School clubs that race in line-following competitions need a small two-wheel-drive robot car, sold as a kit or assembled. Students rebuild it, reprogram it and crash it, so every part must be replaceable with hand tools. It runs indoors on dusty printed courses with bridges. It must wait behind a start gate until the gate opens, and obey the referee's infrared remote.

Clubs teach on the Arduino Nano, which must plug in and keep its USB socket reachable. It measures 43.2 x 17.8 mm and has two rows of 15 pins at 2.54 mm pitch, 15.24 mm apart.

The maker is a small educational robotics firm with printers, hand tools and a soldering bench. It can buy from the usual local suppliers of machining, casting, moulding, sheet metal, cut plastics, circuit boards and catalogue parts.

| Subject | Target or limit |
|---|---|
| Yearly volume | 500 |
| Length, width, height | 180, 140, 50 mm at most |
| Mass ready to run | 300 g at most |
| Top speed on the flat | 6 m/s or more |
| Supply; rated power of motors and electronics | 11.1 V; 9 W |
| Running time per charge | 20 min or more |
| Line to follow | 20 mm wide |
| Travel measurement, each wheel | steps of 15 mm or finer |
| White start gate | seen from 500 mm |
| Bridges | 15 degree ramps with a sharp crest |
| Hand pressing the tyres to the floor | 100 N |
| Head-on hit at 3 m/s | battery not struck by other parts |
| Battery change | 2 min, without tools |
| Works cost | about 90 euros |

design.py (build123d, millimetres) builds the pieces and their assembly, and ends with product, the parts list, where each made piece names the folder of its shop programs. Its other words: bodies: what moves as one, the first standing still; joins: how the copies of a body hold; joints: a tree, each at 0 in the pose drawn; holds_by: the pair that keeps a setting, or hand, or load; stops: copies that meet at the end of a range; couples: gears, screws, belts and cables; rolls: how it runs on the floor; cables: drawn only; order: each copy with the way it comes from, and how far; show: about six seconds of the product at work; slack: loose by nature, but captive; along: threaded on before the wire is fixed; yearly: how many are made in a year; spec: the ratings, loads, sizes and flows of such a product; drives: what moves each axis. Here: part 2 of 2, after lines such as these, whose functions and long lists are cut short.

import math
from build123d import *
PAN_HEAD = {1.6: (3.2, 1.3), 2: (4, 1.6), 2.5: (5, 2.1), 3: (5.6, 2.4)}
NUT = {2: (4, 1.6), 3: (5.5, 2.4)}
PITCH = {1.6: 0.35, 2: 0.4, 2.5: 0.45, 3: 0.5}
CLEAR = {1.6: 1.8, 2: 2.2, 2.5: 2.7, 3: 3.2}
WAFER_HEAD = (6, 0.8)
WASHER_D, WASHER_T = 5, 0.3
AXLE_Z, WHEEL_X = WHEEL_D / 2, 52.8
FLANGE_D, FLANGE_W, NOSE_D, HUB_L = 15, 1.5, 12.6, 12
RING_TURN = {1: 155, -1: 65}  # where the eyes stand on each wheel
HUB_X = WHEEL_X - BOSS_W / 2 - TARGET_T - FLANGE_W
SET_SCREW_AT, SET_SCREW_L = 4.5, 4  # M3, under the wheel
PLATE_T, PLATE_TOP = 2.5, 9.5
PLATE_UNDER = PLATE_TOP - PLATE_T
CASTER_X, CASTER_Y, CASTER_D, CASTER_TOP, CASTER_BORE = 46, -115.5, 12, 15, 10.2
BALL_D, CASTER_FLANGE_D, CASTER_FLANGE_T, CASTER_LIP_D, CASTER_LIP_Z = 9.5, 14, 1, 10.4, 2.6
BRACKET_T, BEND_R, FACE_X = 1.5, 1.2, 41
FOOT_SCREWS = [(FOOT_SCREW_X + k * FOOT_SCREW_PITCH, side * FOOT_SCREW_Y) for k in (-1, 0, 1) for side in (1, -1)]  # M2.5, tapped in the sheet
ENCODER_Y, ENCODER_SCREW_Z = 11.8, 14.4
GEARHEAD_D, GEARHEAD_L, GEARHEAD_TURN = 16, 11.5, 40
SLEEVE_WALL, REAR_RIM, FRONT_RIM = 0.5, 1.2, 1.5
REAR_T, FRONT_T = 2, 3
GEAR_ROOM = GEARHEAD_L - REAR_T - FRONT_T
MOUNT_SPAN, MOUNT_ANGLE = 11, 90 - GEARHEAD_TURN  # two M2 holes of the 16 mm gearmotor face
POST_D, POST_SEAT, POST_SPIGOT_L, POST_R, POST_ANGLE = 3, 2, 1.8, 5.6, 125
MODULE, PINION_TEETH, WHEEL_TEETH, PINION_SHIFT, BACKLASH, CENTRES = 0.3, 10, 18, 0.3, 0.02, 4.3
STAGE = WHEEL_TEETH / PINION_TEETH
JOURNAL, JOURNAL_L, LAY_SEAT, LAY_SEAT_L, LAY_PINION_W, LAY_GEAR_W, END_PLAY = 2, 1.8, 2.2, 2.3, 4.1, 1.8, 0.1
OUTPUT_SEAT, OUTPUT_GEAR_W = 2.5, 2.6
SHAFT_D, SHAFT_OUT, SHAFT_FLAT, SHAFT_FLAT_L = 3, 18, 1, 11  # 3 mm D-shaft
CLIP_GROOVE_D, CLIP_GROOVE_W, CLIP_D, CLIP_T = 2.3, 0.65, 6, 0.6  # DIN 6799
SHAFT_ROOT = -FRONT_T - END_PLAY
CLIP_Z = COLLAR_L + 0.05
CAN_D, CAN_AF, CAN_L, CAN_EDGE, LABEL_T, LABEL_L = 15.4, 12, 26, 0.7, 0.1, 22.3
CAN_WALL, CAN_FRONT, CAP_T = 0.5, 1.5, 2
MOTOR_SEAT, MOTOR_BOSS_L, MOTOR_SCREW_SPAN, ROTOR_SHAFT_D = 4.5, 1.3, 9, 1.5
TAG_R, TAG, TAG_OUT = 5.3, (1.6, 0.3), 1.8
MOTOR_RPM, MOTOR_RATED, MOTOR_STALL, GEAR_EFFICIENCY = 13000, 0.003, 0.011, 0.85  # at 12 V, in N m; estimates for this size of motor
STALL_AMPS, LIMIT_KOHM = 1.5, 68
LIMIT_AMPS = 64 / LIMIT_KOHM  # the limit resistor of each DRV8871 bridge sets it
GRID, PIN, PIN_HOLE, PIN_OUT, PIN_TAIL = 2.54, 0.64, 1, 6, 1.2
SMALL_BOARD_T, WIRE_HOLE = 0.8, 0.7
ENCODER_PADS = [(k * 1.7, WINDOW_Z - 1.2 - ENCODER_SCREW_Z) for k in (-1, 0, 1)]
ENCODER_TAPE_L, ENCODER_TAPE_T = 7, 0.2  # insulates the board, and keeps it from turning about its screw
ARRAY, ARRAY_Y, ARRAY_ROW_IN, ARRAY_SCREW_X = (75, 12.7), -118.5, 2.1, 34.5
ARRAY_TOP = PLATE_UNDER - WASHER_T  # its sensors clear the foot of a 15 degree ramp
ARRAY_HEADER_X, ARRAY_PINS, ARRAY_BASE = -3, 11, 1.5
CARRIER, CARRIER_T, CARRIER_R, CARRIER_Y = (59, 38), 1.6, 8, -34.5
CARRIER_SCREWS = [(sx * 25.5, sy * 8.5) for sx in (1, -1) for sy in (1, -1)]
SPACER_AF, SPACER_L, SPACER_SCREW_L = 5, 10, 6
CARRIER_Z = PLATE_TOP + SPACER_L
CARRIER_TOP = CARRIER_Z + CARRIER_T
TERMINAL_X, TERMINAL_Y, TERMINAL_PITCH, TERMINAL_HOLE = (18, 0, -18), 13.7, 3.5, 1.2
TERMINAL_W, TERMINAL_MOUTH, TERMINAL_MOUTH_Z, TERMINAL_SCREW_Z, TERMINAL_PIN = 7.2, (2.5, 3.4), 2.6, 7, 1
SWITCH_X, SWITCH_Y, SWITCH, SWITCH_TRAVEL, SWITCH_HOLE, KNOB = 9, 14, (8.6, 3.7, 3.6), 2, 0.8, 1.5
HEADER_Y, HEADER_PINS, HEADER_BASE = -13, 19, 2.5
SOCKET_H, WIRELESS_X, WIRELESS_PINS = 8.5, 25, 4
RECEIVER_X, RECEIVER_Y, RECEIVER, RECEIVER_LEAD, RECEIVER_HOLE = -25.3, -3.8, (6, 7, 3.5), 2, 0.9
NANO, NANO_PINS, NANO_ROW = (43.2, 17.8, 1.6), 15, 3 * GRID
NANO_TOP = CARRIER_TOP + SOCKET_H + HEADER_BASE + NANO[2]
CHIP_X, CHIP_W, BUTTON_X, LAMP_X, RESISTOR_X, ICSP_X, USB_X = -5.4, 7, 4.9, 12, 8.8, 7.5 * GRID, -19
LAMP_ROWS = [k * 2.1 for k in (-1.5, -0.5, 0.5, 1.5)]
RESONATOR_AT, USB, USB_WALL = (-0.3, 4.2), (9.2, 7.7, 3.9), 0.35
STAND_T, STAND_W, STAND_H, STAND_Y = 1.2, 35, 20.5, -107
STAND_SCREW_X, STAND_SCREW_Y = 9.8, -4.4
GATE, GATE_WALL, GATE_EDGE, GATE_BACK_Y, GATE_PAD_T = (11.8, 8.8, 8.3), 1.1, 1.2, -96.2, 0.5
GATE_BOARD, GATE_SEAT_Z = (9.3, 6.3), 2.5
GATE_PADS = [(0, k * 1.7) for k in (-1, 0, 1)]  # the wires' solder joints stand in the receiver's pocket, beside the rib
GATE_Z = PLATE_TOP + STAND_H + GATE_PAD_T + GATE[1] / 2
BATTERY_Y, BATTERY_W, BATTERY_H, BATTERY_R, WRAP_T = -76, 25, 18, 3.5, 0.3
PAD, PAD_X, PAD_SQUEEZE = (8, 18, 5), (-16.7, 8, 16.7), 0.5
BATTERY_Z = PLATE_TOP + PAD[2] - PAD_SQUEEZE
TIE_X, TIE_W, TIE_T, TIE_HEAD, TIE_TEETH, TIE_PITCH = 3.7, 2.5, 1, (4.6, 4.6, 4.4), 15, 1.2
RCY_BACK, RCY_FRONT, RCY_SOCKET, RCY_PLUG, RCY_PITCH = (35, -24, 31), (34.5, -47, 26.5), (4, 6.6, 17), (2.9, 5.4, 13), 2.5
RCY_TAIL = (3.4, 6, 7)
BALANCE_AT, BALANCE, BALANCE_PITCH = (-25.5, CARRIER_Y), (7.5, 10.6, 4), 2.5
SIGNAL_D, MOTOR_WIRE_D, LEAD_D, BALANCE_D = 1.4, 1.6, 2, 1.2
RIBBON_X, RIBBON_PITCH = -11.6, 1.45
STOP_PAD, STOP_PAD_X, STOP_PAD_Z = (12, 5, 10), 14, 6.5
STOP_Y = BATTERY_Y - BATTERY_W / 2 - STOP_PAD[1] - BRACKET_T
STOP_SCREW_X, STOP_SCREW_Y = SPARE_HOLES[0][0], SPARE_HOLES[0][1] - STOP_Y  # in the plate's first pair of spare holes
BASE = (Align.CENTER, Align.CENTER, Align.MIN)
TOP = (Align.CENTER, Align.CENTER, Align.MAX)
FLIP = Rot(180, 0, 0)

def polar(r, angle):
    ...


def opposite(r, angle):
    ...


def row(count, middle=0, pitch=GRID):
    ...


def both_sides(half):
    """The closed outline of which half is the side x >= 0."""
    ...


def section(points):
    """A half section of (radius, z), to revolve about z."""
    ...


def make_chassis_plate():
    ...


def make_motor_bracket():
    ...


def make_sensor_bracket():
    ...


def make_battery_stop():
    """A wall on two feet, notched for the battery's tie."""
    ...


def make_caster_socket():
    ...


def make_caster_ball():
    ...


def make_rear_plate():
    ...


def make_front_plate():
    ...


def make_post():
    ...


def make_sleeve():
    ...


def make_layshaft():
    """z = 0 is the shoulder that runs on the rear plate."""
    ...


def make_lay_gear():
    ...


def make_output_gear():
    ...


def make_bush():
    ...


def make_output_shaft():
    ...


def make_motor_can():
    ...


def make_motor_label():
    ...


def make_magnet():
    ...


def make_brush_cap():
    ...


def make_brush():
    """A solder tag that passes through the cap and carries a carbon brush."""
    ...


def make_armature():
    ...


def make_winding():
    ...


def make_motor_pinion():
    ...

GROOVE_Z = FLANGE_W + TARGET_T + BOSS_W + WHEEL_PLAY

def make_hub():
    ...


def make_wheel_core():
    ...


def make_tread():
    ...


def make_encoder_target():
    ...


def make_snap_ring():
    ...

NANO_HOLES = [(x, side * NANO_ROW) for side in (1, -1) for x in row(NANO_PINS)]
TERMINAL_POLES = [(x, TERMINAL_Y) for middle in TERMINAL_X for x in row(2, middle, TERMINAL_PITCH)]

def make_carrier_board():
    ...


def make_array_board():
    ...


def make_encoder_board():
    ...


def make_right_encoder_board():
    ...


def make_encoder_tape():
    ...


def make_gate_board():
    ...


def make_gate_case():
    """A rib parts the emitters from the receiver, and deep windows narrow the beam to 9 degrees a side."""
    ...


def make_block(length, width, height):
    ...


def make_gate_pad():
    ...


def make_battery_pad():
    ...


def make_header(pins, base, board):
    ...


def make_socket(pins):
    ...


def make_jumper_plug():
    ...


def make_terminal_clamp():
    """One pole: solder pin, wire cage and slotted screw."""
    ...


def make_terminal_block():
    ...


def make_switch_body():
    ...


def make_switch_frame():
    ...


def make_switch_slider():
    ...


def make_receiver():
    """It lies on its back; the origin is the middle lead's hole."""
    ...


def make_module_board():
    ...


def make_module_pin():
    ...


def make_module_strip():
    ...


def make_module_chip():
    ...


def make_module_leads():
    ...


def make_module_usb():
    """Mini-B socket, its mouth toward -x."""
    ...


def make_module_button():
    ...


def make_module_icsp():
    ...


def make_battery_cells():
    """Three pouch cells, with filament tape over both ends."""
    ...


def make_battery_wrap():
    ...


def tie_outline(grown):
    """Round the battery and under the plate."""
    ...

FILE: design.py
def make_cable_tie():
    with BuildPart() as tie:
        with Locations((0, BATTERY_W / 2 - 0.5, BATTERY_H - 0.2)):
            Box(*TIE_HEAD, align=BASE)
        fillet(tie.edges(), 0.8)
        extrude(tie_outline(TIE_T), amount=TIE_W / 2, both=True)
        extrude(tie_outline(0), amount=TIE_HEAD[0], both=True, mode=Mode.SUBTRACT)
        with Locations(*[(0, y, BATTERY_H + TIE_T) for y in row(TIE_TEETH, 0, TIE_PITCH)]):
            Box(TIE_W - 0.8, TIE_PITCH / 4, TIE_T / 4, align=TOP, mode=Mode.SUBTRACT)
        with Locations((0, (BATTERY_W + TIE_T) / 2, BATTERY_H + TIE_HEAD[2])):
            Box(TIE_W + 0.2, TIE_T + 0.2, 1, align=TOP, mode=Mode.SUBTRACT)  # the slot in which the tail is cut off
    return tie.part


RCY_L = math.dist(RCY_BACK, RCY_FRONT)


def make_battery_socket():
    """JST RCY pin housing: z runs from its wires to its mouth."""
    with BuildPart() as socket:
        Box(*RCY_TAIL, align=BASE)
        with Locations((0, 0, RCY_TAIL[2])):
            Box(*RCY_SOCKET[:2], RCY_SOCKET[2] - RCY_TAIL[2], align=BASE)
        with Locations((0, 0, RCY_L - RCY_PLUG[2])):
            Box(RCY_PLUG[0] - 0.02, RCY_PLUG[1] - 0.02, RCY_PLUG[2], align=BASE, mode=Mode.SUBTRACT)
        with Locations(*[(0, y) for y in row(2, 0, RCY_PITCH)]):
            Box(LEAD_D + 0.3, LEAD_D + 0.2, 3, align=BASE, mode=Mode.SUBTRACT)
    return socket.part


def make_battery_plug():
    """JST RCY socket housing: z = 0 is the face where its wires go in."""
    with BuildPart() as plug:
        Box(*RCY_PLUG, align=TOP)
        with Locations(*[(0, y) for y in row(2, 0, RCY_PITCH)]):
            Box(LEAD_D + 0.3, LEAD_D + 0.2, 3, align=TOP, mode=Mode.SUBTRACT)
    return plug.part


def make_balance_plug():
    """JST XH, four ways; its wires leave toward +x."""
    length, width, height = BALANCE
    with BuildPart() as plug:
        Box(*BALANCE, align=BASE)
        for y in row(4, 0, BALANCE_PITCH):
            with Locations((length / 2, y, height / 2)):
                Box(4, 1.8, 2.4, mode=Mode.SUBTRACT)
            with Locations((-1.5, y, height)):
                Box(2.5, 1, 1, align=TOP, mode=Mode.SUBTRACT)
    return plug.part


# Fasteners

def make_pan_screw(d, length, head=None):
    across, high = head or PAN_HEAD[d]
    tip = 0.12 * d
    with BuildPart() as screw:
        revolve(section([(0, -length), (d / 2 - tip, -length), (d / 2, tip - length), (d / 2, 0), (across / 2, 0), (across / 2, high), (0, high)]), Axis.Z)
        fillet(screw.edges().sort_by(Axis.Z)[-1], 0.55 * high)
        with Locations((0, 0, high)):
            for turn in (0, 90):
                Box(0.55 * across, 0.12 * across, 0.55 * high, rotation=(0, 0, turn), align=TOP, mode=Mode.SUBTRACT)
    return screw.part


def make_hexagon(d, flats, high):
    """A nut or a spacer, tapped through."""
    corner, edge = flats / math.sqrt(3), 0.09 * flats
    with BuildPart() as nut:
        with BuildSketch():
            RegularPolygon(corner, 6)
        extrude(amount=high)
        revolve(section([(d / 2, 0), (flats / 2 - 0.05, 0), (corner + 0.05, edge), (corner + 0.05, high - edge), (flats / 2 - 0.05, high), (d / 2, high)]), Axis.Z, mode=Mode.INTERSECT)
    return nut.part


def make_set_screw():
    with BuildPart() as screw:
        Cylinder(3 / 2, SET_SCREW_L, align=TOP)
        chamfer(screw.edges().sort_by(Axis.Z)[0], 0.36)
        with BuildSketch():
            RegularPolygon(1.5 / 2, 6, major_radius=False)
        extrude(amount=-1.5, mode=Mode.SUBTRACT)
    return screw.part


def make_washer():
    with BuildPart() as washer:
        Cylinder(WASHER_D / 2, WASHER_T, align=BASE)
        Hole(CLEAR[2] / 2)
    return washer.part


def make_e_clip():
    with BuildPart() as clip:
        with BuildSketch():
            Circle(CLIP_D / 2)
            Circle(CLIP_GROOVE_D / 2, mode=Mode.SUBTRACT)
            Polygon(*both_sides([(0.97, 0), (0.97, 0.9), (1.7, CLIP_D / 2)]), align=None, rotation=-90, mode=Mode.SUBTRACT)
        extrude(amount=CLIP_T)
    return clip.part


# Places

SIDES = (1, -1)  # left, right: copy 1 and copy 2
HALF_TURN = {1: Location(), -1: Rot(0, 0, 180)}
AXLE = {s: HALF_TURN[s] * Pos(FACE_X, 0, AXLE_Z) * Rot(0, 90, 0) for s in SIDES}
GEARHEAD = {s: AXLE[s] * Rot(0, 0, GEARHEAD_TURN) for s in SIDES}
MOTOR = {s: GEARHEAD[s] * Pos(0, 0, -GEARHEAD_L) for s in SIDES}
LAYSHAFT = {s: MOTOR[s] * Pos(CENTRES, 0, REAR_T + END_PLAY / 2) for s in SIDES}
WHEEL = {s: AXLE[s] * Pos(0, 0, WHEEL_X - FACE_X) for s in SIDES}
HUB = {s: AXLE[s] * Pos(0, 0, HUB_X - FACE_X) for s in SIDES}
WING = {s: Plane((s * FACE_X, -ENCODER_Y, PLATE_TOP + ENCODER_SCREW_Z), x_dir=(0, s, 0), z_dir=(s, 0, 0)).location for s in SIDES}
ENCODER_AT = {s: WING[s] * Pos(0, 0, BRACKET_T + ENCODER_TAPE_T) for s in SIDES}
ON_CARRIER = Pos(0, CARRIER_Y, CARRIER_TOP)
ON_NANO = Pos(0, CARRIER_Y, NANO_TOP)
GATE_AT = Plane((0, GATE_BACK_Y, GATE_Z), x_dir=(1, 0, 0), z_dir=(0, -1, 0)).location
GATE_BOARD_AT = GATE_AT * Pos(0, 0, GATE_SEAT_Z - SMALL_BOARD_T)
RCY_AT = Plane(RCY_BACK, x_dir=(Vector(RCY_FRONT) - Vector(RCY_BACK)).cross(Vector(-0.3, 0, -1)), z_dir=Vector(RCY_FRONT) - Vector(RCY_BACK)).location
HEADER_X = row(HEADER_PINS)
ARRAY_PLUG_X = [x for k, x in enumerate(row(ARRAY_PINS, ARRAY_HEADER_X)) if k != 2]  # the third pin, which dims the emitters, stays free


def point(place, *local):
    return tuple((place * Pos(*local)).position)


# Wires

COLOURS = {"black": "#161616", "white": "#f2f2f2", "grey": "#b4b4b8", "purple": "#6b43c8", "blue": "#2559d0", "green": "#25a865",
           "yellow": "#f2cf2b", "orange": "#f57a1c", "red": "#dc1f26", "brown": "#8a5a4a"}


def wire(d, colour, *corners, ease=2):
    """Straight runs between the corners, with bends of three diameters' radius or more."""
    points = [Vector(c) for c in corners]
    legs = [b - a for a, b in zip(points, points[1:])]
    ways = [leg.normalized() for leg in legs]
    halves = [math.radians(a.get_angle(b)) / 2 for a, b in zip(ways, ways[1:])]
    wanted = [0, *(3.2 * d * math.tan(half) for half in halves), 0]
    room = [leg.length / max(a + b, 1e-6) for leg, a, b in zip(legs, wanted, wanted[1:])]
    through = [(points[0], ways[0])]
    for k, half in enumerate(halves):
        cut, middle = wanted[k + 1] * min(room[k], room[k + 1], ease), (ways[k] + ways[k + 1]).normalized()
        crown = points[k + 1] + (ways[k + 1] - ways[k]).normalized() * cut * math.tan(half / 2)
        through += [(points[k + 1] - ways[k] * cut, ways[k]), (crown, middle), (points[k + 1] + ways[k + 1] * cut, ways[k + 1])]
    through.append((points[-1], ways[-1]))
    through = [a for a, b in zip(through, through[1:]) if (b[0] - a[0]).length > 0.2] + through[-1:]
    return {"d": d, "finish": f"{COLOURS[colour]} plastic", "through": [["chassis", [round(v, 3) for v in p], [round(v, 4) for v in way]] for p, way in through]}


ROW_Y = CARRIER_Y + HEADER_Y
PIN_TIP = CARRIER_TOP + HEADER_BASE + PIN_OUT
ARCH_Z, DROP_Y, FLOOR_Z = 39.7, ROW_Y - 9.2, PLATE_TOP + 0.8


def arch(pin, x):
    """Out of a plug on the carrier, and over toward the battery."""
    return [(HEADER_X[pin], ROW_Y, PIN_TIP), (HEADER_X[pin], ROW_Y, ARCH_Z), (HEADER_X[pin] + (x - HEADER_X[pin]) / 8, DROP_Y, ARCH_Z)]


def ribbon():
    for k, colour in enumerate(COLOURS):
        x, end = RIBBON_X + k * RIBBON_PITCH, ARRAY_PLUG_X[k]
        yield wire(SIGNAL_D, colour, *arch(k, x), (x, DROP_Y - 1, FLOOR_Z), (x, -98.2, FLOOR_Z), (x, -108.5, 18.3), (end, ARRAY_Y, 30),
                   (end, ARRAY_Y, ARRAY_TOP + ARRAY_BASE + PIN_OUT), ease=0.96)


def encoder_wires():
    for first, side in ((10, -1), (13, 1)):
        for k, colour in enumerate(("black", "red", "yellow")):
            x, pad = HEADER_X[first + k] + 1, point(ENCODER_AT[side], *ENCODER_PADS[k], 0)
            z = 13.8 + side * (k - 1) * RIBBON_PITCH  # the three cross one above another
            yield wire(SIGNAL_D, colour, *arch(first + k, x), (x, DROP_Y, z), (x, pad[1], z), (side * 29, pad[1], z), (side * 37, *pad[1:]), pad)


def gate_wires():
    """Three wires, loosely twisted, over the battery."""
    for k, colour in enumerate(("yellow", "red", "black")):
        pad, x = point(GATE_BOARD_AT, *GATE_PADS[2 - k], 0), HEADER_X[-1 - k]
        twist = [(cx + polar(0.9, turn + 120 * k)[0], y, cz + polar(0.9, turn + 120 * k)[1])
                 for cx, y, cz, turn in ((1, -87, 36, 60), (3.5, -78, 36.6, 150), (7, -69, 38.2, 240), (12.5, -60, 41.3, 330))]
        yield wire(SIGNAL_D, colour, pad, (pad[0], GATE_BACK_Y + 2, pad[2]), *twist, (x, ROW_Y, 44.3), (x, ROW_Y, PIN_TIP))


def pole(terminal, way):
    return TERMINAL_X[terminal] + way * TERMINAL_PITCH / 2, CARRIER_Y + TERMINAL_Y, CARRIER_TOP + TERMINAL_MOUTH_Z


def motor_wires():
    def tag(side, way):
        return point(MOTOR[side], 0, way * (TAG_R + 0.9), -CAN_L - 1.2)

    def out(terminal, way, y, z):
        return [pole(terminal, way), (pole(terminal, way)[0], y, z)]

    yield wire(MOTOR_WIRE_D, "black", *out(2, 1, -12.3, 23.7), (-2.3, -12, 24.5), tag(-1, 1))
    yield wire(MOTOR_WIRE_D, "red", *out(2, -1, -10.4, 23.7), (-9, -9.8, 26.5), (-0.9, -7, 31), (-0.9, 6.5, 29.5), tag(-1, -1))
    yield wire(MOTOR_WIRE_D, "black", *out(0, -1, -12.3, 23.4), (2.3, -12, 19), tag(1, -1))
    yield wire(MOTOR_WIRE_D, "red", *out(0, 1, -10.2, 23.4), (9, -9.2, 22.5), (0.9, -8, 29.5), (0.9, 2, 32), tag(1, 1))


def battery_leads():
    for way, colour in ((1, "black"), (-1, "red")):
        y, z = way * RCY_PITCH / 2, way * 1.1
        yield wire(LEAD_D, colour, (-22.6, -69.8, 24 + z), (-30, -69.8, 24 + z), (-30, -56.8, 25 + z), (-22, -56.8, 26 + z), (-15, -60.8, 27 + z), (22, -60.5, 24 + z),
                   point(RCY_AT, 0, y, RCY_L + 8), point(RCY_AT, 0, y, RCY_L - 3))
        start = pole(1, way)
        yield wire(LEAD_D, colour, start, (start[0], -12.4 - way * 1.1, start[2]), (17, -11.5 - way * 0.7, 28.5 + z), point(RCY_AT, 0, y, -13), point(RCY_AT, 0, y, 3))


def balance_leads():
    for k, y in enumerate(row(4, BALANCE_AT[1], BALANCE_PITCH)):
        x, z = -15.6 + k * 1.25, PLATE_TOP + BALANCE[2] / 2
        yield wire(BALANCE_D, "black" if k else "red", (x - 6, BATTERY_Y + BATTERY_W / 2 - 0.6, 18), (x - 6, -59.5, 16.5), (x, -48, z), (x, y, z), (BALANCE_AT[0] + BALANCE[0] / 2 - 2, y, z))


if __name__ == "__main__":
    bracket, socket, ball, washer, e_clip = make_motor_bracket(), make_caster_socket(), make_caster_ball(), make_washer(), make_e_clip()
    can, label, magnet, cap, brush = make_motor_can(), make_motor_label(), make_magnet(), make_brush_cap(), make_brush()
    armature, winding, pinion = make_armature(), make_winding(), make_motor_pinion()
    rear_plate, front_plate, post, sleeve, bush = make_rear_plate(), make_front_plate(), make_post(), make_sleeve(), make_bush()
    layshaft, lay_gear, output_gear, output_shaft = make_layshaft(), make_lay_gear(), make_output_gear(), make_output_shaft()
    hub, core, tread, target, ring, set_screw = make_hub(), make_wheel_core(), make_tread(), make_encoder_target(), make_snap_ring(), make_set_screw()
    tape, pad, plug, nano_socket = make_encoder_tape(), make_battery_pad(), make_jumper_plug(), make_socket(NANO_PINS)
    terminal, clamp, switch, frame, slider = make_terminal_block(), make_terminal_clamp(), make_switch_body(), make_switch_frame(), make_switch_slider()
    module_pin, strip, icsp_pin = make_module_pin(), make_module_strip(), make_block(PIN, PIN, HEADER_BASE + PIN_OUT)
    lamp, resistor, stop_pad = make_block(2, 1.25, 0.8), make_block(1.6, 0.8, 0.5), make_block(*STOP_PAD)
    m16x4, m2x4, m2x6, m25x6, m3x6, m3x8 = (make_pan_screw(*size) for size in ((1.6, 4), (2, 4), (2, 6), (2.5, 6), (3, 6), (3, 8)))
    wafer_screw = make_pan_screw(3, SPACER_SCREW_L, WAFER_HEAD)
    nut_m2, nut_m3, spacer = make_hexagon(2, *NUT[2]), make_hexagon(3, *NUT[3]), make_hexagon(3, SPACER_AF, SPACER_L)
    half_tooth = Rot(0, 0, 180 / WHEEL_TEETH)

    assembly = Compound(children=[
        Pos(0, 0, PLATE_UNDER) * make_chassis_plate(),  # Chassis plate-1
        *[Pos(s * CASTER_X, CASTER_Y) * socket for s in SIDES],  # Caster socket
        *[Pos(s * CASTER_X, CASTER_Y, BALL_D / 2) * ball for s in SIDES],  # Caster ball
        *[HALF_TURN[s] * Pos(FACE_X, 0, PLATE_TOP) * bracket for s in SIDES],  # Motor bracket
        *[Pos(s * x, y, PLATE_UNDER) * FLIP * m25x6 for s in SIDES for x, y in FOOT_SCREWS],  # Foot screw
        *[MOTOR[s] * can for s in SIDES],  # Motor can
        *[MOTOR[s] * label for s in SIDES],  # Motor label
        *[MOTOR[s] * Rot(0, 0, turn) * magnet for s in SIDES for turn in (0, 180)],  # Motor magnet
        *[MOTOR[s] * cap for s in SIDES],  # Motor brush cap
        *[MOTOR[s] * Rot(0, 0, turn) * brush for s in SIDES for turn in (0, 180)],  # Motor brush terminal
        *[MOTOR[s] * armature for s in SIDES],  # Motor rotor
        *[MOTOR[s] * winding for s in SIDES],  # Motor winding
        *[MOTOR[s] * pinion for s in SIDES],  # Motor pinion
        *[MOTOR[s] * rear_plate for s in SIDES],  # Gearhead rear plate
        *[MOTOR[s] * Pos(x, y, REAR_T) * m16x4 for s in SIDES for x, y in opposite(MOTOR_SCREW_SPAN / 2, 90)],  # Motor screw
        *[MOTOR[s] * Pos(x, y, REAR_T + GEAR_ROOM / 2) * post for s in SIDES for x, y in opposite(POST_R, POST_ANGLE)],  # Gearhead post
        *[LAYSHAFT[s] * layshaft for s in SIDES],  # Layshaft
        *[LAYSHAFT[s] * Pos(0, 0, LAY_SEAT_L - LAY_GEAR_W) * half_tooth * lay_gear for s in SIDES],  # Lay gear
        *[MOTOR[s] * Pos(0, 0, REAR_RIM) * sleeve for s in SIDES],  # Gearhead sleeve
        *[GEARHEAD[s] * front_plate for s in SIDES],  # Gearhead front plate
        *[GEARHEAD[s] * bush for s in SIDES],  # Output bush
        *[GEARHEAD[s] * Pos(0, 0, SHAFT_ROOT - OUTPUT_GEAR_W) * half_tooth * output_gear for s in SIDES],  # Output gear
        *[AXLE[s] * output_shaft for s in SIDES],  # Output shaft
        *[AXLE[s] * Pos(0, 0, CLIP_Z) * e_clip for s in SIDES],  # E-clip
        *[AXLE[s] * Pos(x, y, BRACKET_T) * m2x4 for s in SIDES for x, y in opposite(MOUNT_SPAN / 2, 90)],  # Gearhead screw
        *[HUB[s] * hub for s in SIDES],  # Hub
        *[HUB[s] * Pos(0, SHAFT_FLAT + SET_SCREW_L, SET_SCREW_AT) * Rot(-90, 0, 0) * set_screw for s in SIDES],  # Set screw
        *[WHEEL[s] * core for s in SIDES],  # Wheel core
        *[WHEEL[s] * tread for s in SIDES],  # Tread
        *[HUB[s] * Pos(0, 0, FLANGE_W) * target for s in SIDES],  # Encoder target
        *[HUB[s] * Pos(0, 0, GROOVE_Z) * Rot(0, 0, RING_TURN[s]) * ring for s in SIDES],  # Snap ring
        *[WING[s] * Pos(0, 0, BRACKET_T) * tape for s in SIDES],  # Encoder tape
        ENCODER_AT[1] * make_encoder_board(),  # Encoder board-1
        ENCODER_AT[-1] * make_right_encoder_board(),  # Right encoder board-1
        *[ENCODER_AT[s] * Pos(0, 0, SMALL_BOARD_T) * m2x6 for s in SIDES],  # Encoder screw
        *[WING[s] * FLIP * nut_m2 for s in SIDES],  # Nut M2
        Pos(0, ARRAY_Y, ARRAY_TOP - SMALL_BOARD_T) * make_array_board(),  # Line array board-1
        Pos(ARRAY_HEADER_X, ARRAY_Y, ARRAY_TOP) * make_header(ARRAY_PINS, ARRAY_BASE, SMALL_BOARD_T),  # Array header-1
        *[Pos(s * ARRAY_SCREW_X, ARRAY_Y, ARRAY_TOP - SMALL_BOARD_T) * FLIP * m2x6 for s in SIDES],  # Array screw
        *[Pos(s * ARRAY_SCREW_X, ARRAY_Y, ARRAY_TOP) * washer for s in SIDES],  # Array washer
        *[Pos(s * ARRAY_SCREW_X, ARRAY_Y, PLATE_TOP) * nut_m2 for s in SIDES],  # Nut M2
        *[Pos(x, CARRIER_Y + y, PLATE_TOP) * spacer for x, y in CARRIER_SCREWS],  # Spacer
        *[Pos(x, CARRIER_Y + y, PLATE_UNDER) * FLIP * wafer_screw for x, y in CARRIER_SCREWS],  # Spacer screw
        *[ON_CARRIER * Pos(x, y) * m3x6 for x, y in CARRIER_SCREWS],  # Screw M3
        Pos(0, CARRIER_Y, CARRIER_Z) * make_carrier_board(),  # Carrier board-1
        *[ON_CARRIER * Pos(x, TERMINAL_Y) * terminal for x in TERMINAL_X],  # Terminal block
        *[ON_CARRIER * Pos(x, y) * clamp for x, y in TERMINAL_POLES],  # Terminal clamp
        *[ON_CARRIER * Pos(s * SWITCH_X, SWITCH_Y) * switch for s in SIDES],  # Switch body
        *[ON_CARRIER * Pos(s * SWITCH_X, SWITCH_Y) * frame for s in SIDES],  # Switch frame
        *[ON_CARRIER * Pos(s * SWITCH_X + SWITCH_TRAVEL / 2, SWITCH_Y) * slider for s in SIDES],  # Switch slider
        *[ON_CARRIER * Pos(0, s * NANO_ROW) * nano_socket for s in SIDES],  # Module socket
        ON_CARRIER * Pos(WIRELESS_X, 0) * Rot(0, 0, 90) * make_socket(WIRELESS_PINS),  # Wireless socket-1
        ON_CARRIER * Pos(0, HEADER_Y) * make_header(HEADER_PINS, HEADER_BASE, CARRIER_T),  # Sensor header-1
        ON_CARRIER * Pos(RECEIVER_X, RECEIVER_Y) * make_receiver(),  # Remote receiver-1
        ON_NANO * make_module_board(),  # Processor module-1
        *[ON_NANO * Pos(x, y) * module_pin for x, y in NANO_HOLES],  # Module pin
        *[ON_NANO * Pos(0, s * NANO_ROW) * strip for s in SIDES],  # Module pin strip
        ON_NANO * Pos(CHIP_X, 0) * Rot(0, 0, 45) * make_module_chip(),  # Module chip-1
        ON_NANO * Pos(CHIP_X, 0) * Rot(0, 0, 45) * make_module_leads(),  # Module chip leads-1
        ON_NANO * Pos(USB_X, 0) * make_module_usb(),  # Module USB socket-1
        ON_NANO * Pos(BUTTON_X, 0) * make_module_button(),  # Module reset key-1
        ON_NANO * Pos(*RESONATOR_AT) * Rot(0, 0, -45) * make_block(3.2, 1.3, 0.9),  # Module resonator-1
        *[ON_NANO * Pos(LAMP_X, y) * lamp for y in LAMP_ROWS],  # Module indicator
        *[ON_NANO * Pos(RESISTOR_X, y) * resistor for y in LAMP_ROWS],  # Module resistor
        ON_NANO * Pos(ICSP_X, 0) * make_module_icsp(),  # Module programming header-1
        *[ON_NANO * Pos(x, y) * icsp_pin for x in row(2, ICSP_X) for y in row(3)],  # Module programming pin
        *[Pos(x, ROW_Y, CARRIER_TOP + HEADER_BASE) * plug for x in HEADER_X],  # Jumper plug
        *[Pos(x, ARRAY_Y, ARRAY_TOP + ARRAY_BASE) * plug for x in ARRAY_PLUG_X],  # Jumper plug
        Pos(0, STAND_Y, PLATE_TOP) * make_sensor_bracket(),  # Sensor bracket-1
        *[Pos(s * STAND_SCREW_X, STAND_Y + STAND_SCREW_Y, PLATE_UNDER) * FLIP * m3x6 for s in SIDES],  # Screw M3
        *[Pos(s * STAND_SCREW_X, STAND_Y + STAND_SCREW_Y, PLATE_TOP + STAND_T) * nut_m3 for s in SIDES],  # Nut M3
        Pos(0, STOP_Y, PLATE_TOP) * make_battery_stop(),  # Battery stop-1
        *[Pos(s * STOP_SCREW_X, STOP_Y + STOP_SCREW_Y, PLATE_UNDER) * FLIP * m3x8 for s in SIDES],  # Stop screw
        *[Pos(s * STOP_SCREW_X, STOP_Y + STOP_SCREW_Y, PLATE_TOP + BRACKET_T) * nut_m3 for s in SIDES],  # Nut M3
        *[Pos(s * STOP_PAD_X, STOP_Y + BRACKET_T + STOP_PAD[1] / 2, PLATE_TOP + STOP_PAD_Z) * stop_pad for s in SIDES],  # Stop pad
        Pos(0, GATE_BACK_Y - GATE[2] / 2, PLATE_TOP + STAND_H) * make_gate_pad(),  # Gate sensor pad-1
        GATE_AT * make_gate_case(),  # Gate sensor case-1
        GATE_BOARD_AT * make_gate_board(),  # Gate sensor board-1
        *[Pos(x, BATTERY_Y, PLATE_TOP) * pad for x in PAD_X],  # Battery pad
        Pos(0, BATTERY_Y, BATTERY_Z) * make_battery_cells(),  # Battery-1
        Pos(0, BATTERY_Y, BATTERY_Z) * make_battery_wrap(),  # Battery wrap-1
        Pos(TIE_X, BATTERY_Y, BATTERY_Z) * make_cable_tie(),  # Cable tie-1
        RCY_AT * make_battery_socket(),  # Battery socket-1
        RCY_AT * Pos(0, 0, RCY_L) * make_battery_plug(),  # Battery plug-1
        Pos(*BALANCE_AT, PLATE_TOP) * make_balance_plug(),  # Balance plug-1
    ])


# The product

def copies(name, first, last):
    return [f"{name}-{k}" for k in range(first, last + 1)]


def pair(name, n):
    """The two copies that belong to side n."""
    return copies(name, 2 * n - 1, 2 * n)


def made(folder, material, finish, **more):
    return {"folder": folder, "material": material, "finish": finish, **more}


def bought(name, material, finish, grams, **more):
    return {"bought": name, "material": material, "finish": finish, "grams": grams, **more}


def tapped(d, start, end):
    return {"male": False, "d": d, "pitch": PITCH[d], "from": list(start), "to": list(end)}


def threaded(d, length):
    return {**tapped(d, (0, 0, 0), (0, 0, -length)), "male": True}


def put(names, way=None, travel=20, **more):
    step = {"put": [names] if isinstance(names, str) else names, **more}
    return {**step, "from": way, "travel": travel} if way else step


UP, DOWN = [0, 0, 1], [0, 0, -1]
DRIVES = ((1, 1, "left"), (2, -1, "right"))
MOTOR_NAME = "16 mm carbon-brush DC gearmotor 12 V 4000 rpm 4 W, spur gearbox 3.24:1, 1.5 A stall, 3 mm D-shaft"
WHEEL_NAME = "BaneBots wheel 1-5/8 x 0.4 inch, 1/2 inch hexagon bore, 30 Shore A"
NANO_NAME = "Arduino Nano V3 processor module 5 V 0.2 W"
BATTERY_NAME = "LiPo pack 3S 11.1 V 800 mAh 25 C with built-in cut-off and balance lead"
TERMINAL_NAME = "screw terminal block, 2 ways, 3.5 mm pitch, 10 A"
SWITCH_NAME = "slide switch SS12D00, 50 V 0.5 A"
CASTER_NAME = "push-in plastic ball castor, soft polyethylene socket, 9.5 mm ball"
NANO_PARTS = ["Processor module-1", *copies("Module pin", 1, 2 * NANO_PINS), *pair("Module pin strip", 1), "Module chip-1", "Module chip leads-1", "Module USB socket-1",
              "Module reset key-1", "Module resonator-1", *copies("Module indicator", 1, 4), *copies("Module resistor", 1, 4), "Module programming header-1",
              *copies("Module programming pin", 1, 6)]
ENCODER_BOARDS = {1: "Encoder board-1", 2: "Right encoder board-1"}
BATTERY_PADS = copies("Battery pad", 1, len(PAD_X))
CARRIER_PARTS = [*copies("Terminal clamp", 1, 6), *pair("Switch body", 1), *pair("Module socket", 1), "Wireless socket-1", "Sensor header-1", "Remote receiver-1"]


def gearmotor(n):
    single = ("Motor can", "Motor label", "Motor brush cap", "Motor rotor", "Motor winding", "Motor pinion", "Gearhead rear plate", "Gearhead sleeve", "Gearhead front plate",
              "Layshaft", "Lay gear", "Output gear", "Output bush", "Output shaft", "E-clip")
    return [f"{part}-{n}" for part in single] + [copy for part in ("Motor magnet", "Motor brush terminal", "Motor screw", "Gearhead post") for copy in pair(part, n)]


def drive_steps(n, s, name):
    """Hangs bracket, encoder and wheel on one gearmotor. Its screws go in with thread-locker."""
    out, inward = [s, 0, 0], [-s, 0, 0]
    return [
        {"group": f"{name} drive", "steps": [
            put(gearmotor(n)), put(f"Motor bracket-{n}", out, 50), put(pair("Gearhead screw", n), out),
            put(f"Encoder tape-{n}", out), put(ENCODER_BOARDS[n], out), put(f"Encoder screw-{n}", out), put(f"Nut M2-{n}", inward, 6),
            put(f"Hub-{n}", out), put(f"Set screw-{n}", [0, s, 0], 10), put(f"Encoder target-{n}", out), put([f"Wheel core-{n}", f"Tread-{n}"], out), put(f"Snap ring-{n}", out, 10)]},
        put(f"@{name} drive", UP, 50), put(copies("Foot screw", 6 * n - 5, 6 * n), DOWN)]  # screws through the plate take a locking varnish that doesn't craze acrylic


product = {
    "name": "Line-following racing robot with wheel encoders",
    "yearly": 500,
    "pieces": {
        "Chassis plate": made("chassis_plate", "acrylic", "#ff4f3c plastic"),
        "Motor bracket": made("motor_bracket", "structural steel S355", "#1d4a96 paint", threads=[tapped(2.5, (x - FACE_X, y, BRACKET_T), (x - FACE_X, y, 0)) for x, y in FOOT_SCREWS]),
        "Sensor bracket": made("sensor_bracket", "structural steel S355", "#1d4a96 paint"),
        "Battery stop": made("battery_stop", "structural steel S355", "#1d4a96 paint"),
        "Hub": made("hub", "aluminium 6061-T6", "aluminium"),
        "Encoder target": made("encoder_target", "aluminium 5052-H32", "#3c3c40 anodised aluminium"),
        "Encoder tape": made("encoder_tape", "PET", "#b8161c plastic"),
        "Encoder board": made("encoder_board", "FR4", "#b8161c plastic"),
        "Right encoder board": made("right_encoder_board", "FR4", "#b8161c plastic"),
        "Line array board": made("array_board", "FR4", "#b8161c plastic"),
        "Carrier board": made("carrier_board", "FR4", "#b8161c plastic"),
        "Gate sensor board": made("gate_board", "FR4", "#b8161c plastic"),
        "Gate sensor case": made("gate_case", "ABS", "black plastic"),
        "Battery pad": made("battery_pad", "fabric", "#e8402f fabric"),
        "Gate sensor pad": bought("double-sided foam tape 0.5 mm", "foam", "black foam", 0.02),
        "Stop pad": bought("self-adhesive rubber strip 10 x 5 mm, 40 Shore A, cut to 12 mm", "TPE", "black plastic", 0.7),
        "Motor can": bought(MOTOR_NAME, "steel", "zinc steel", 6, threads=[tapped(1.6, (x, y, 0), (x, y, -CAN_FRONT)) for x, y in opposite(MOTOR_SCREW_SPAN / 2, 90)]),
        "Motor label": bought(MOTOR_NAME, "PET", "#c4202a plastic", 0.1),
        "Motor magnet": bought(MOTOR_NAME, "ferrite", "dark grey", 1.2),
        "Motor brush cap": bought(MOTOR_NAME, "PA6", "#e6ddd6 plastic", 0.4),
        "Motor brush terminal": bought(MOTOR_NAME, "brass", "tin", 0.1),
        "Motor rotor": bought(MOTOR_NAME, "steel", "steel", 4),
        "Motor winding": bought(MOTOR_NAME, "copper", "copper", 3.5),
        "Motor pinion": bought(MOTOR_NAME, "brass", "brass", 0.1),
        "Motor screw": bought(MOTOR_NAME, "steel", "zinc steel", 0.13, threads=[threaded(1.6, 4)]),
        "Gearhead rear plate": bought(MOTOR_NAME, "brass", "nickel", 2.7),
        "Gearhead front plate": bought(MOTOR_NAME, "brass", "nickel", 3.6, threads=[tapped(2, (x, y, 0), (x, y, -FRONT_T)) for x, y in opposite(MOUNT_SPAN / 2, MOUNT_ANGLE)]),
        "Gearhead post": bought(MOTOR_NAME, "brass", "brass", 0.5),
        "Gearhead sleeve": bought(MOTOR_NAME, "aluminium", "aluminium", 0.6),
        "Layshaft": bought(MOTOR_NAME, "stainless steel 303", "stainless steel", 0.4),
        "Lay gear": bought(MOTOR_NAME, "brass", "brass", 0.3),
        "Output gear": bought(MOTOR_NAME, "brass", "brass", 0.4),
        "Output bush": bought(MOTOR_NAME, "phosphor bronze", "bronze", 0.8),
        "Output shaft": bought(MOTOR_NAME, "stainless steel 420", "stainless steel", 1.1),
        "E-clip": bought(MOTOR_NAME, "spring steel", "blackened steel", 0.09),
        "Wheel core": bought(WHEEL_NAME, "PP", "#28282b plastic", 4.4),
        "Tread": bought(WHEEL_NAME, "TPE", "#9bd845 plastic", 5.4),
        "Caster socket": bought(CASTER_NAME, "LDPE", "#fbe4e0 plastic", 0.5),  # the closed cup gives under a thumb as it passes the plate
        "Caster ball": bought(CASTER_NAME, "acetal (POM)", "white plastic", 0.6),
        "Snap ring": bought("external circlip 1/2 inch (5100-50)", "spring steel", "stainless steel", 0.4, flexible=True),
        "Spacer": bought("nickel-plated hexagon spacer M3 x 10, tapped through", "brass", "nickel", 1.3, threads=[tapped(3, (0, 0, SPACER_L), (0, 0, 0))]),
        "Terminal block": bought(TERMINAL_NAME, "PA6", "#4fa872 plastic", 0.4),
        "Terminal clamp": bought(TERMINAL_NAME, "brass", "nickel", 0.3),
        "Switch body": bought(SWITCH_NAME, "PA6", "black plastic", 0.1),
        "Switch frame": bought(SWITCH_NAME, "steel", "nickel", 0.15),
        "Switch slider": bought(SWITCH_NAME, "acetal (POM)", "black plastic", 0.03),
        "Module socket": bought("socket strip connector 1 x 15, 2.54 mm, 3 A", "PBT-GF30", "black plastic", 1.2),
        "Wireless socket": bought("socket strip connector 1 x 4, 2.54 mm, 3 A", "PBT-GF30", "black plastic", 0.3),
        "Sensor header": bought("pin header connector 1 x 19, 2.54 mm, 3 A", "PBT-GF30", "black plastic", 1.1),
        "Array header": bought("low pin header connector 1 x 11, 2.54 mm, 3 A", "PBT-GF30", "black plastic", 0.6),
        "Remote receiver": bought("infrared receiver TSOP4138, 5 V", "epoxy", "black plastic", 0.3),
        "Jumper plug": bought("jumper wire connector, 1 way female, 2.54 mm, 3 A", "PA6", "black plastic", 0.12),
        "Processor module": bought(NANO_NAME, "FR4", "#2b5f96 plastic", 2.9),
        "Module pin": bought(NANO_NAME, "brass", "tin", 0.04),
        "Module pin strip": bought(NANO_NAME, "PBT-GF30", "black plastic", 0.3),
        "Module chip": bought(NANO_NAME, "epoxy", "#303034 plastic", 0.12),
        "Module chip leads": bought(NANO_NAME, "copper", "tin", 0.04),
        "Module USB socket": bought(NANO_NAME, "steel", "nickel", 0.7),
        "Module reset key": bought(NANO_NAME, "PA6", "#ebe4d4 plastic", 0.08),
        "Module resonator": bought(NANO_NAME, "ceramic", "nickel", 0.02),
        "Module indicator": bought(NANO_NAME, "epoxy", "white plastic", 0.004),
        "Module resistor": bought(NANO_NAME, "ceramic", "black plastic", 0.002),
        "Module programming header": bought(NANO_NAME, "PBT-GF30", "black plastic", 0.13),
        "Module programming pin": bought(NANO_NAME, "brass", "tin", 0.03),
        "Battery": bought(BATTERY_NAME, "aluminium", "#d9d9d6 plastic", 56),
        "Battery wrap": bought(BATTERY_NAME, "PVC", "#2a62cc plastic", 1.5),
        "Battery plug": bought("JST RCY plug connector, 2 ways, 3 A", "PA6", "#e3262c plastic", 0.3),
        "Battery socket": bought("JST RCY socket connector, 2 ways, 3 A", "PA6", "#e3262c plastic", 0.5),
        "Balance plug": bought("JST XH plug connector, 4 ways", "PA6", "#f4e4dc plastic", 0.4),
        "Cable tie": bought("releasable cable tie 2.5 x 150", "PA6", "#eceaf0 plastic", 0.4, flexible=True),
        "Spacer screw": bought("wafer-head screw M3 x 6, head 6 x 0.8, cross recess", "steel", "zinc steel", 0.42, threads=[threaded(3, SPACER_SCREW_L)]),
        "Foot screw": {"bought": "ISO7045 M2.5x6"},
        "Gearhead screw": {"bought": "ISO7045 M2x4"},
        "Encoder screw": {"bought": "ISO7045 M2x6"},
        "Array screw": {"bought": "ISO7045 M2x6"},
        "Screw M3": {"bought": "ISO7045 M3x6"},
        "Stop screw": {"bought": "ISO7045 M3x8"},
        "Set screw": {"bought": "ISO4026 M3x4"},
        "Nut M2": {"bought": "ISO4032 M2"},
        "Nut M3": {"bought": "ISO4032 M3"},
        "Array washer": {"bought": "NYLON M2"},
    },
    "bodies": {
        "chassis": ["Chassis plate-1"],
        **{f"{name} wheel": [f"{part}-{n}" for part in ("Output shaft", "Output gear", "E-clip", "Hub", "Set screw", "Wheel core", "Tread", "Encoder target", "Snap ring")] for n, s, name in DRIVES},
        **{f"{name} layshaft": [f"Layshaft-{n}", f"Lay gear-{n}"] for n, s, name in DRIVES},
        **{f"{name} rotor": [f"Motor rotor-{n}", f"Motor winding-{n}", f"Motor pinion-{n}"] for n, s, name in DRIVES},
        **{f"{name} ball": [f"Caster ball-{n}"] for n, s, name in DRIVES},
        "power slider": ["Switch slider-1"],
        "start slider": ["Switch slider-2"],
    },
    "joins": [
        *[[f"Snap ring-{n}", f"Hub-{n}", "snap"] for n in (1, 2)],
        *[[f"Encoder tape-{n}", other, "glue"] for n in (1, 2) for other in (f"Motor bracket-{n}", ENCODER_BOARDS[n])],
        *[[socket, "Chassis plate-1", "snap"] for socket in pair("Caster socket", 1)],
        *[[part, "Carrier board-1", "solder"] for part in CARRIER_PARTS],
        ["Array header-1", "Line array board-1", "solder"],
        *[[f"Module pin-{k + 1}", f"Module socket-{k // NANO_PINS + 1}", "press"] for k in range(2 * NANO_PINS)],  # spring contacts, here and in the plugs, pull off by hand
        *[[plug, "Sensor header-1", "press"] for plug in copies("Jumper plug", 1, HEADER_PINS)],
        *[[plug, "Array header-1", "press"] for plug in copies("Jumper plug", HEADER_PINS + 1, HEADER_PINS + len(ARRAY_PLUG_X))],
        ["Gate sensor board-1", "Gate sensor case-1", "glue"], ["Gate sensor case-1", "Gate sensor pad-1", "glue"], ["Gate sensor pad-1", "Sensor bracket-1", "glue"],
        *[[pad, other, "glue"] for pad in BATTERY_PADS for other in ("Chassis plate-1", "Battery wrap-1")],  # self-adhesive; the pack peels off between hooks and loops
        *[[pad, "Battery stop-1", "glue"] for pad in pair("Stop pad", 1)],
        ["Cable tie-1", "Battery wrap-1", "tie"], ["Cable tie-1", "Chassis plate-1", "tie"],
        ["Battery plug-1", "Battery socket-1", "press"],  # held by its contacts; the pair hangs on its leads
    ],

    "joints": [
        *[{"name": f"{name} {part}", "type": "hinge", "on": "chassis", "moves": f"{name} {part}", "at": point(place[s], 0, 0, 0), "axis": [1, 0, 0]}
          for n, s, name in DRIVES for part, place in (("wheel", AXLE), ("layshaft", LAYSHAFT), ("rotor", MOTOR))],
        *[{"name": f"{name} caster", "type": "ball", "on": "chassis", "moves": f"{name} ball", "at": [s * CASTER_X, CASTER_Y, BALL_D / 2], "axis": [1, 0, 0], "slack": True}
          for n, s, name in DRIVES],
        *[{"name": f"{name} switch", "type": "slide", "on": "chassis", "moves": f"{name} slider", "at": point(ON_CARRIER, s * SWITCH_X, SWITCH_Y, SWITCH[2]), "axis": [-1, 0, 0],
           "range": [0, SWITCH_TRAVEL], "holds_by": [f"Switch slider-{n}", f"Switch body-{n}"]} for n, s, name in ((1, 1, "power"), (2, -1, "start"))],
    ],
    "stops": [{"joint": f"{name} switch", "at": end, "between": [f"Switch slider-{n}", f"Switch frame-{n}"]} for n, name in ((1, "power"), (2, "start")) for end in (0, SWITCH_TRAVEL)],
    "couples": [couple for n, s, name in DRIVES for couple in (
        {"follows": f"{name} layshaft", "drive": f"{name} wheel", "ratio": -STAGE, "between": [f"Layshaft-{n}", f"Output gear-{n}"]},
        {"follows": f"{name} rotor", "drive": f"{name} layshaft", "ratio": -STAGE, "between": [f"Motor pinion-{n}", f"Lay gear-{n}"]})],
    "drives": [{"joint": f"{name} wheel", "by": [f"Motor can-{n}", f"Motor rotor-{n}"], "rated": round(MOTOR_RATED * STAGE ** 2 * GEAR_EFFICIENCY, 3),
                "peak": round(MOTOR_STALL * LIMIT_AMPS / STALL_AMPS * STAGE ** 2 * GEAR_EFFICIENCY, 3), "speed": round(6 * MOTOR_RPM / STAGE ** 2, -2)} for n, s, name in DRIVES],
    "rolls": {"along": [0, -1, 0], "wheels": [wheel for n, s, name in DRIVES for wheel in ([f"{name} wheel", f"Tread-{n}"], [f"{name} caster.turn", f"Caster ball-{n}"])]},
    # Rails
    #   11.1 V (12.6 V full), 2.1 A at most: 3 A RCY plug, middle terminal, a P-channel transistor that blocks a reversed pack, 2.5 A fuse,
    #   and a second one that feeds both bridges and the regulator
    #   The second conducts while the power switch is on and the pack is over 9.7 V. The pack's built-in cut-off opens below that; it is charged through its balance plug
    #   5 V, 0.16 A from the carrier's regulator: module, line array, encoders, gate sensor, remote receiver, wireless socket
    # Loads and inputs
    #   left and right motor: one H-bridge each (D3 and D5, D9 and D10), a resettable fuse each, left and right terminal, a red and a black lead
    #   A bridge draws 0.94 A at most, starting, reversing or jammed; the program shuts off a bridge whose encoder stands for 0.5 s
    #   line array: analogue inputs A0 to A7, ten ribbon wires
    #   encoders: three wires each, through the carrier's two comparators to D7 and D8; gate sensor: D6, three wires
    #   start switch: D11; remote start and stop: D12; the power switch cuts both drives
    "cables": [*ribbon(), *encoder_wires(), *gate_wires(), *motor_wires(), *battery_leads(), *balance_leads()],
    "order": [
        put("Chassis plate-1"),
        put(pair("Caster socket", 1) + pair("Caster ball", 1), DOWN),
        *[step for drive in DRIVES for step in drive_steps(*drive)],
        {"group": "array", "steps": [put("Line array board-1"), put("Array header-1", UP), put(pair("Array screw", 1), DOWN), put(pair("Array washer", 1), UP)]},
        put("@array", DOWN), put(pair("Nut M2", 2), UP),
        put("Battery stop-1", UP), put(pair("Stop screw", 1), DOWN), put(pair("Nut M3", 2), UP, 25), put(pair("Stop pad", 1), [0, 1, 0]),
        put("Sensor bracket-1", UP), put(pair("Screw M3", 3), DOWN), put(pair("Nut M3", 1), UP, 25),
        put(copies("Spacer", 1, 4), UP), put(copies("Spacer screw", 1, 4), DOWN),
        {"group": "carrier", "steps": [
            put("Carrier board-1"), put(pair("Module socket", 1) + ["Wireless socket-1", "Sensor header-1", "Remote receiver-1"], UP),
            put(pair("Switch body", 1) + pair("Switch frame", 1) + pair("Switch slider", 1), UP), put(copies("Terminal block", 1, 3) + copies("Terminal clamp", 1, 6), UP)]},
        put("@carrier", UP, 30), put(copies("Screw M3", 1, 4), UP, 25), put(NANO_PARTS, UP),
        *[put(plug, UP, 25) for plug in copies("Jumper plug", 1, HEADER_PINS + len(ARRAY_PLUG_X))],
        {"group": "gate sensor", "steps": [put("Gate sensor case-1"), put("Gate sensor board-1", [0, 1, 0], 12)]},
        put("Gate sensor pad-1", UP), put("@gate sensor", UP),
        put(BATTERY_PADS, UP, 30), put(["Battery-1", "Battery wrap-1"], UP, 35), put("Cable tie-1", in_place="tied"),
        put("Balance plug-1", [-1, 0, 0], 15),  # it hangs on the pack and is tucked under the carrier
        put("Battery socket-1", UP), put("Battery plug-1", list((Vector(RCY_FRONT) - Vector(RCY_BACK)).normalized()), 10),
    ],
    "show": [
        {"move": {"power switch": SWITCH_TRAVEL}, "seconds": 0.4},
        {"light": True, "seconds": 0.3},
        {"move": {"start switch": SWITCH_TRAVEL}, "seconds": 0.4},
        {"move": {"roll": 260}, "seconds": 2.5},
        {"move": {"roll": 0}, "seconds": 2},
        {"move": {"start switch": 0, "power switch": 0}, "seconds": 0.4},
    ],
    "spec": {"size": [119, 154, 42], "grams": 290, "volts": 11.1, "watts": 9,
             "loads": [{"on": f"Gearhead sleeve-{n}", "newtons": 50, "way": DOWN} for n in (1, 2)]},  # a hand that presses the tyres to the floor with 100 N
}
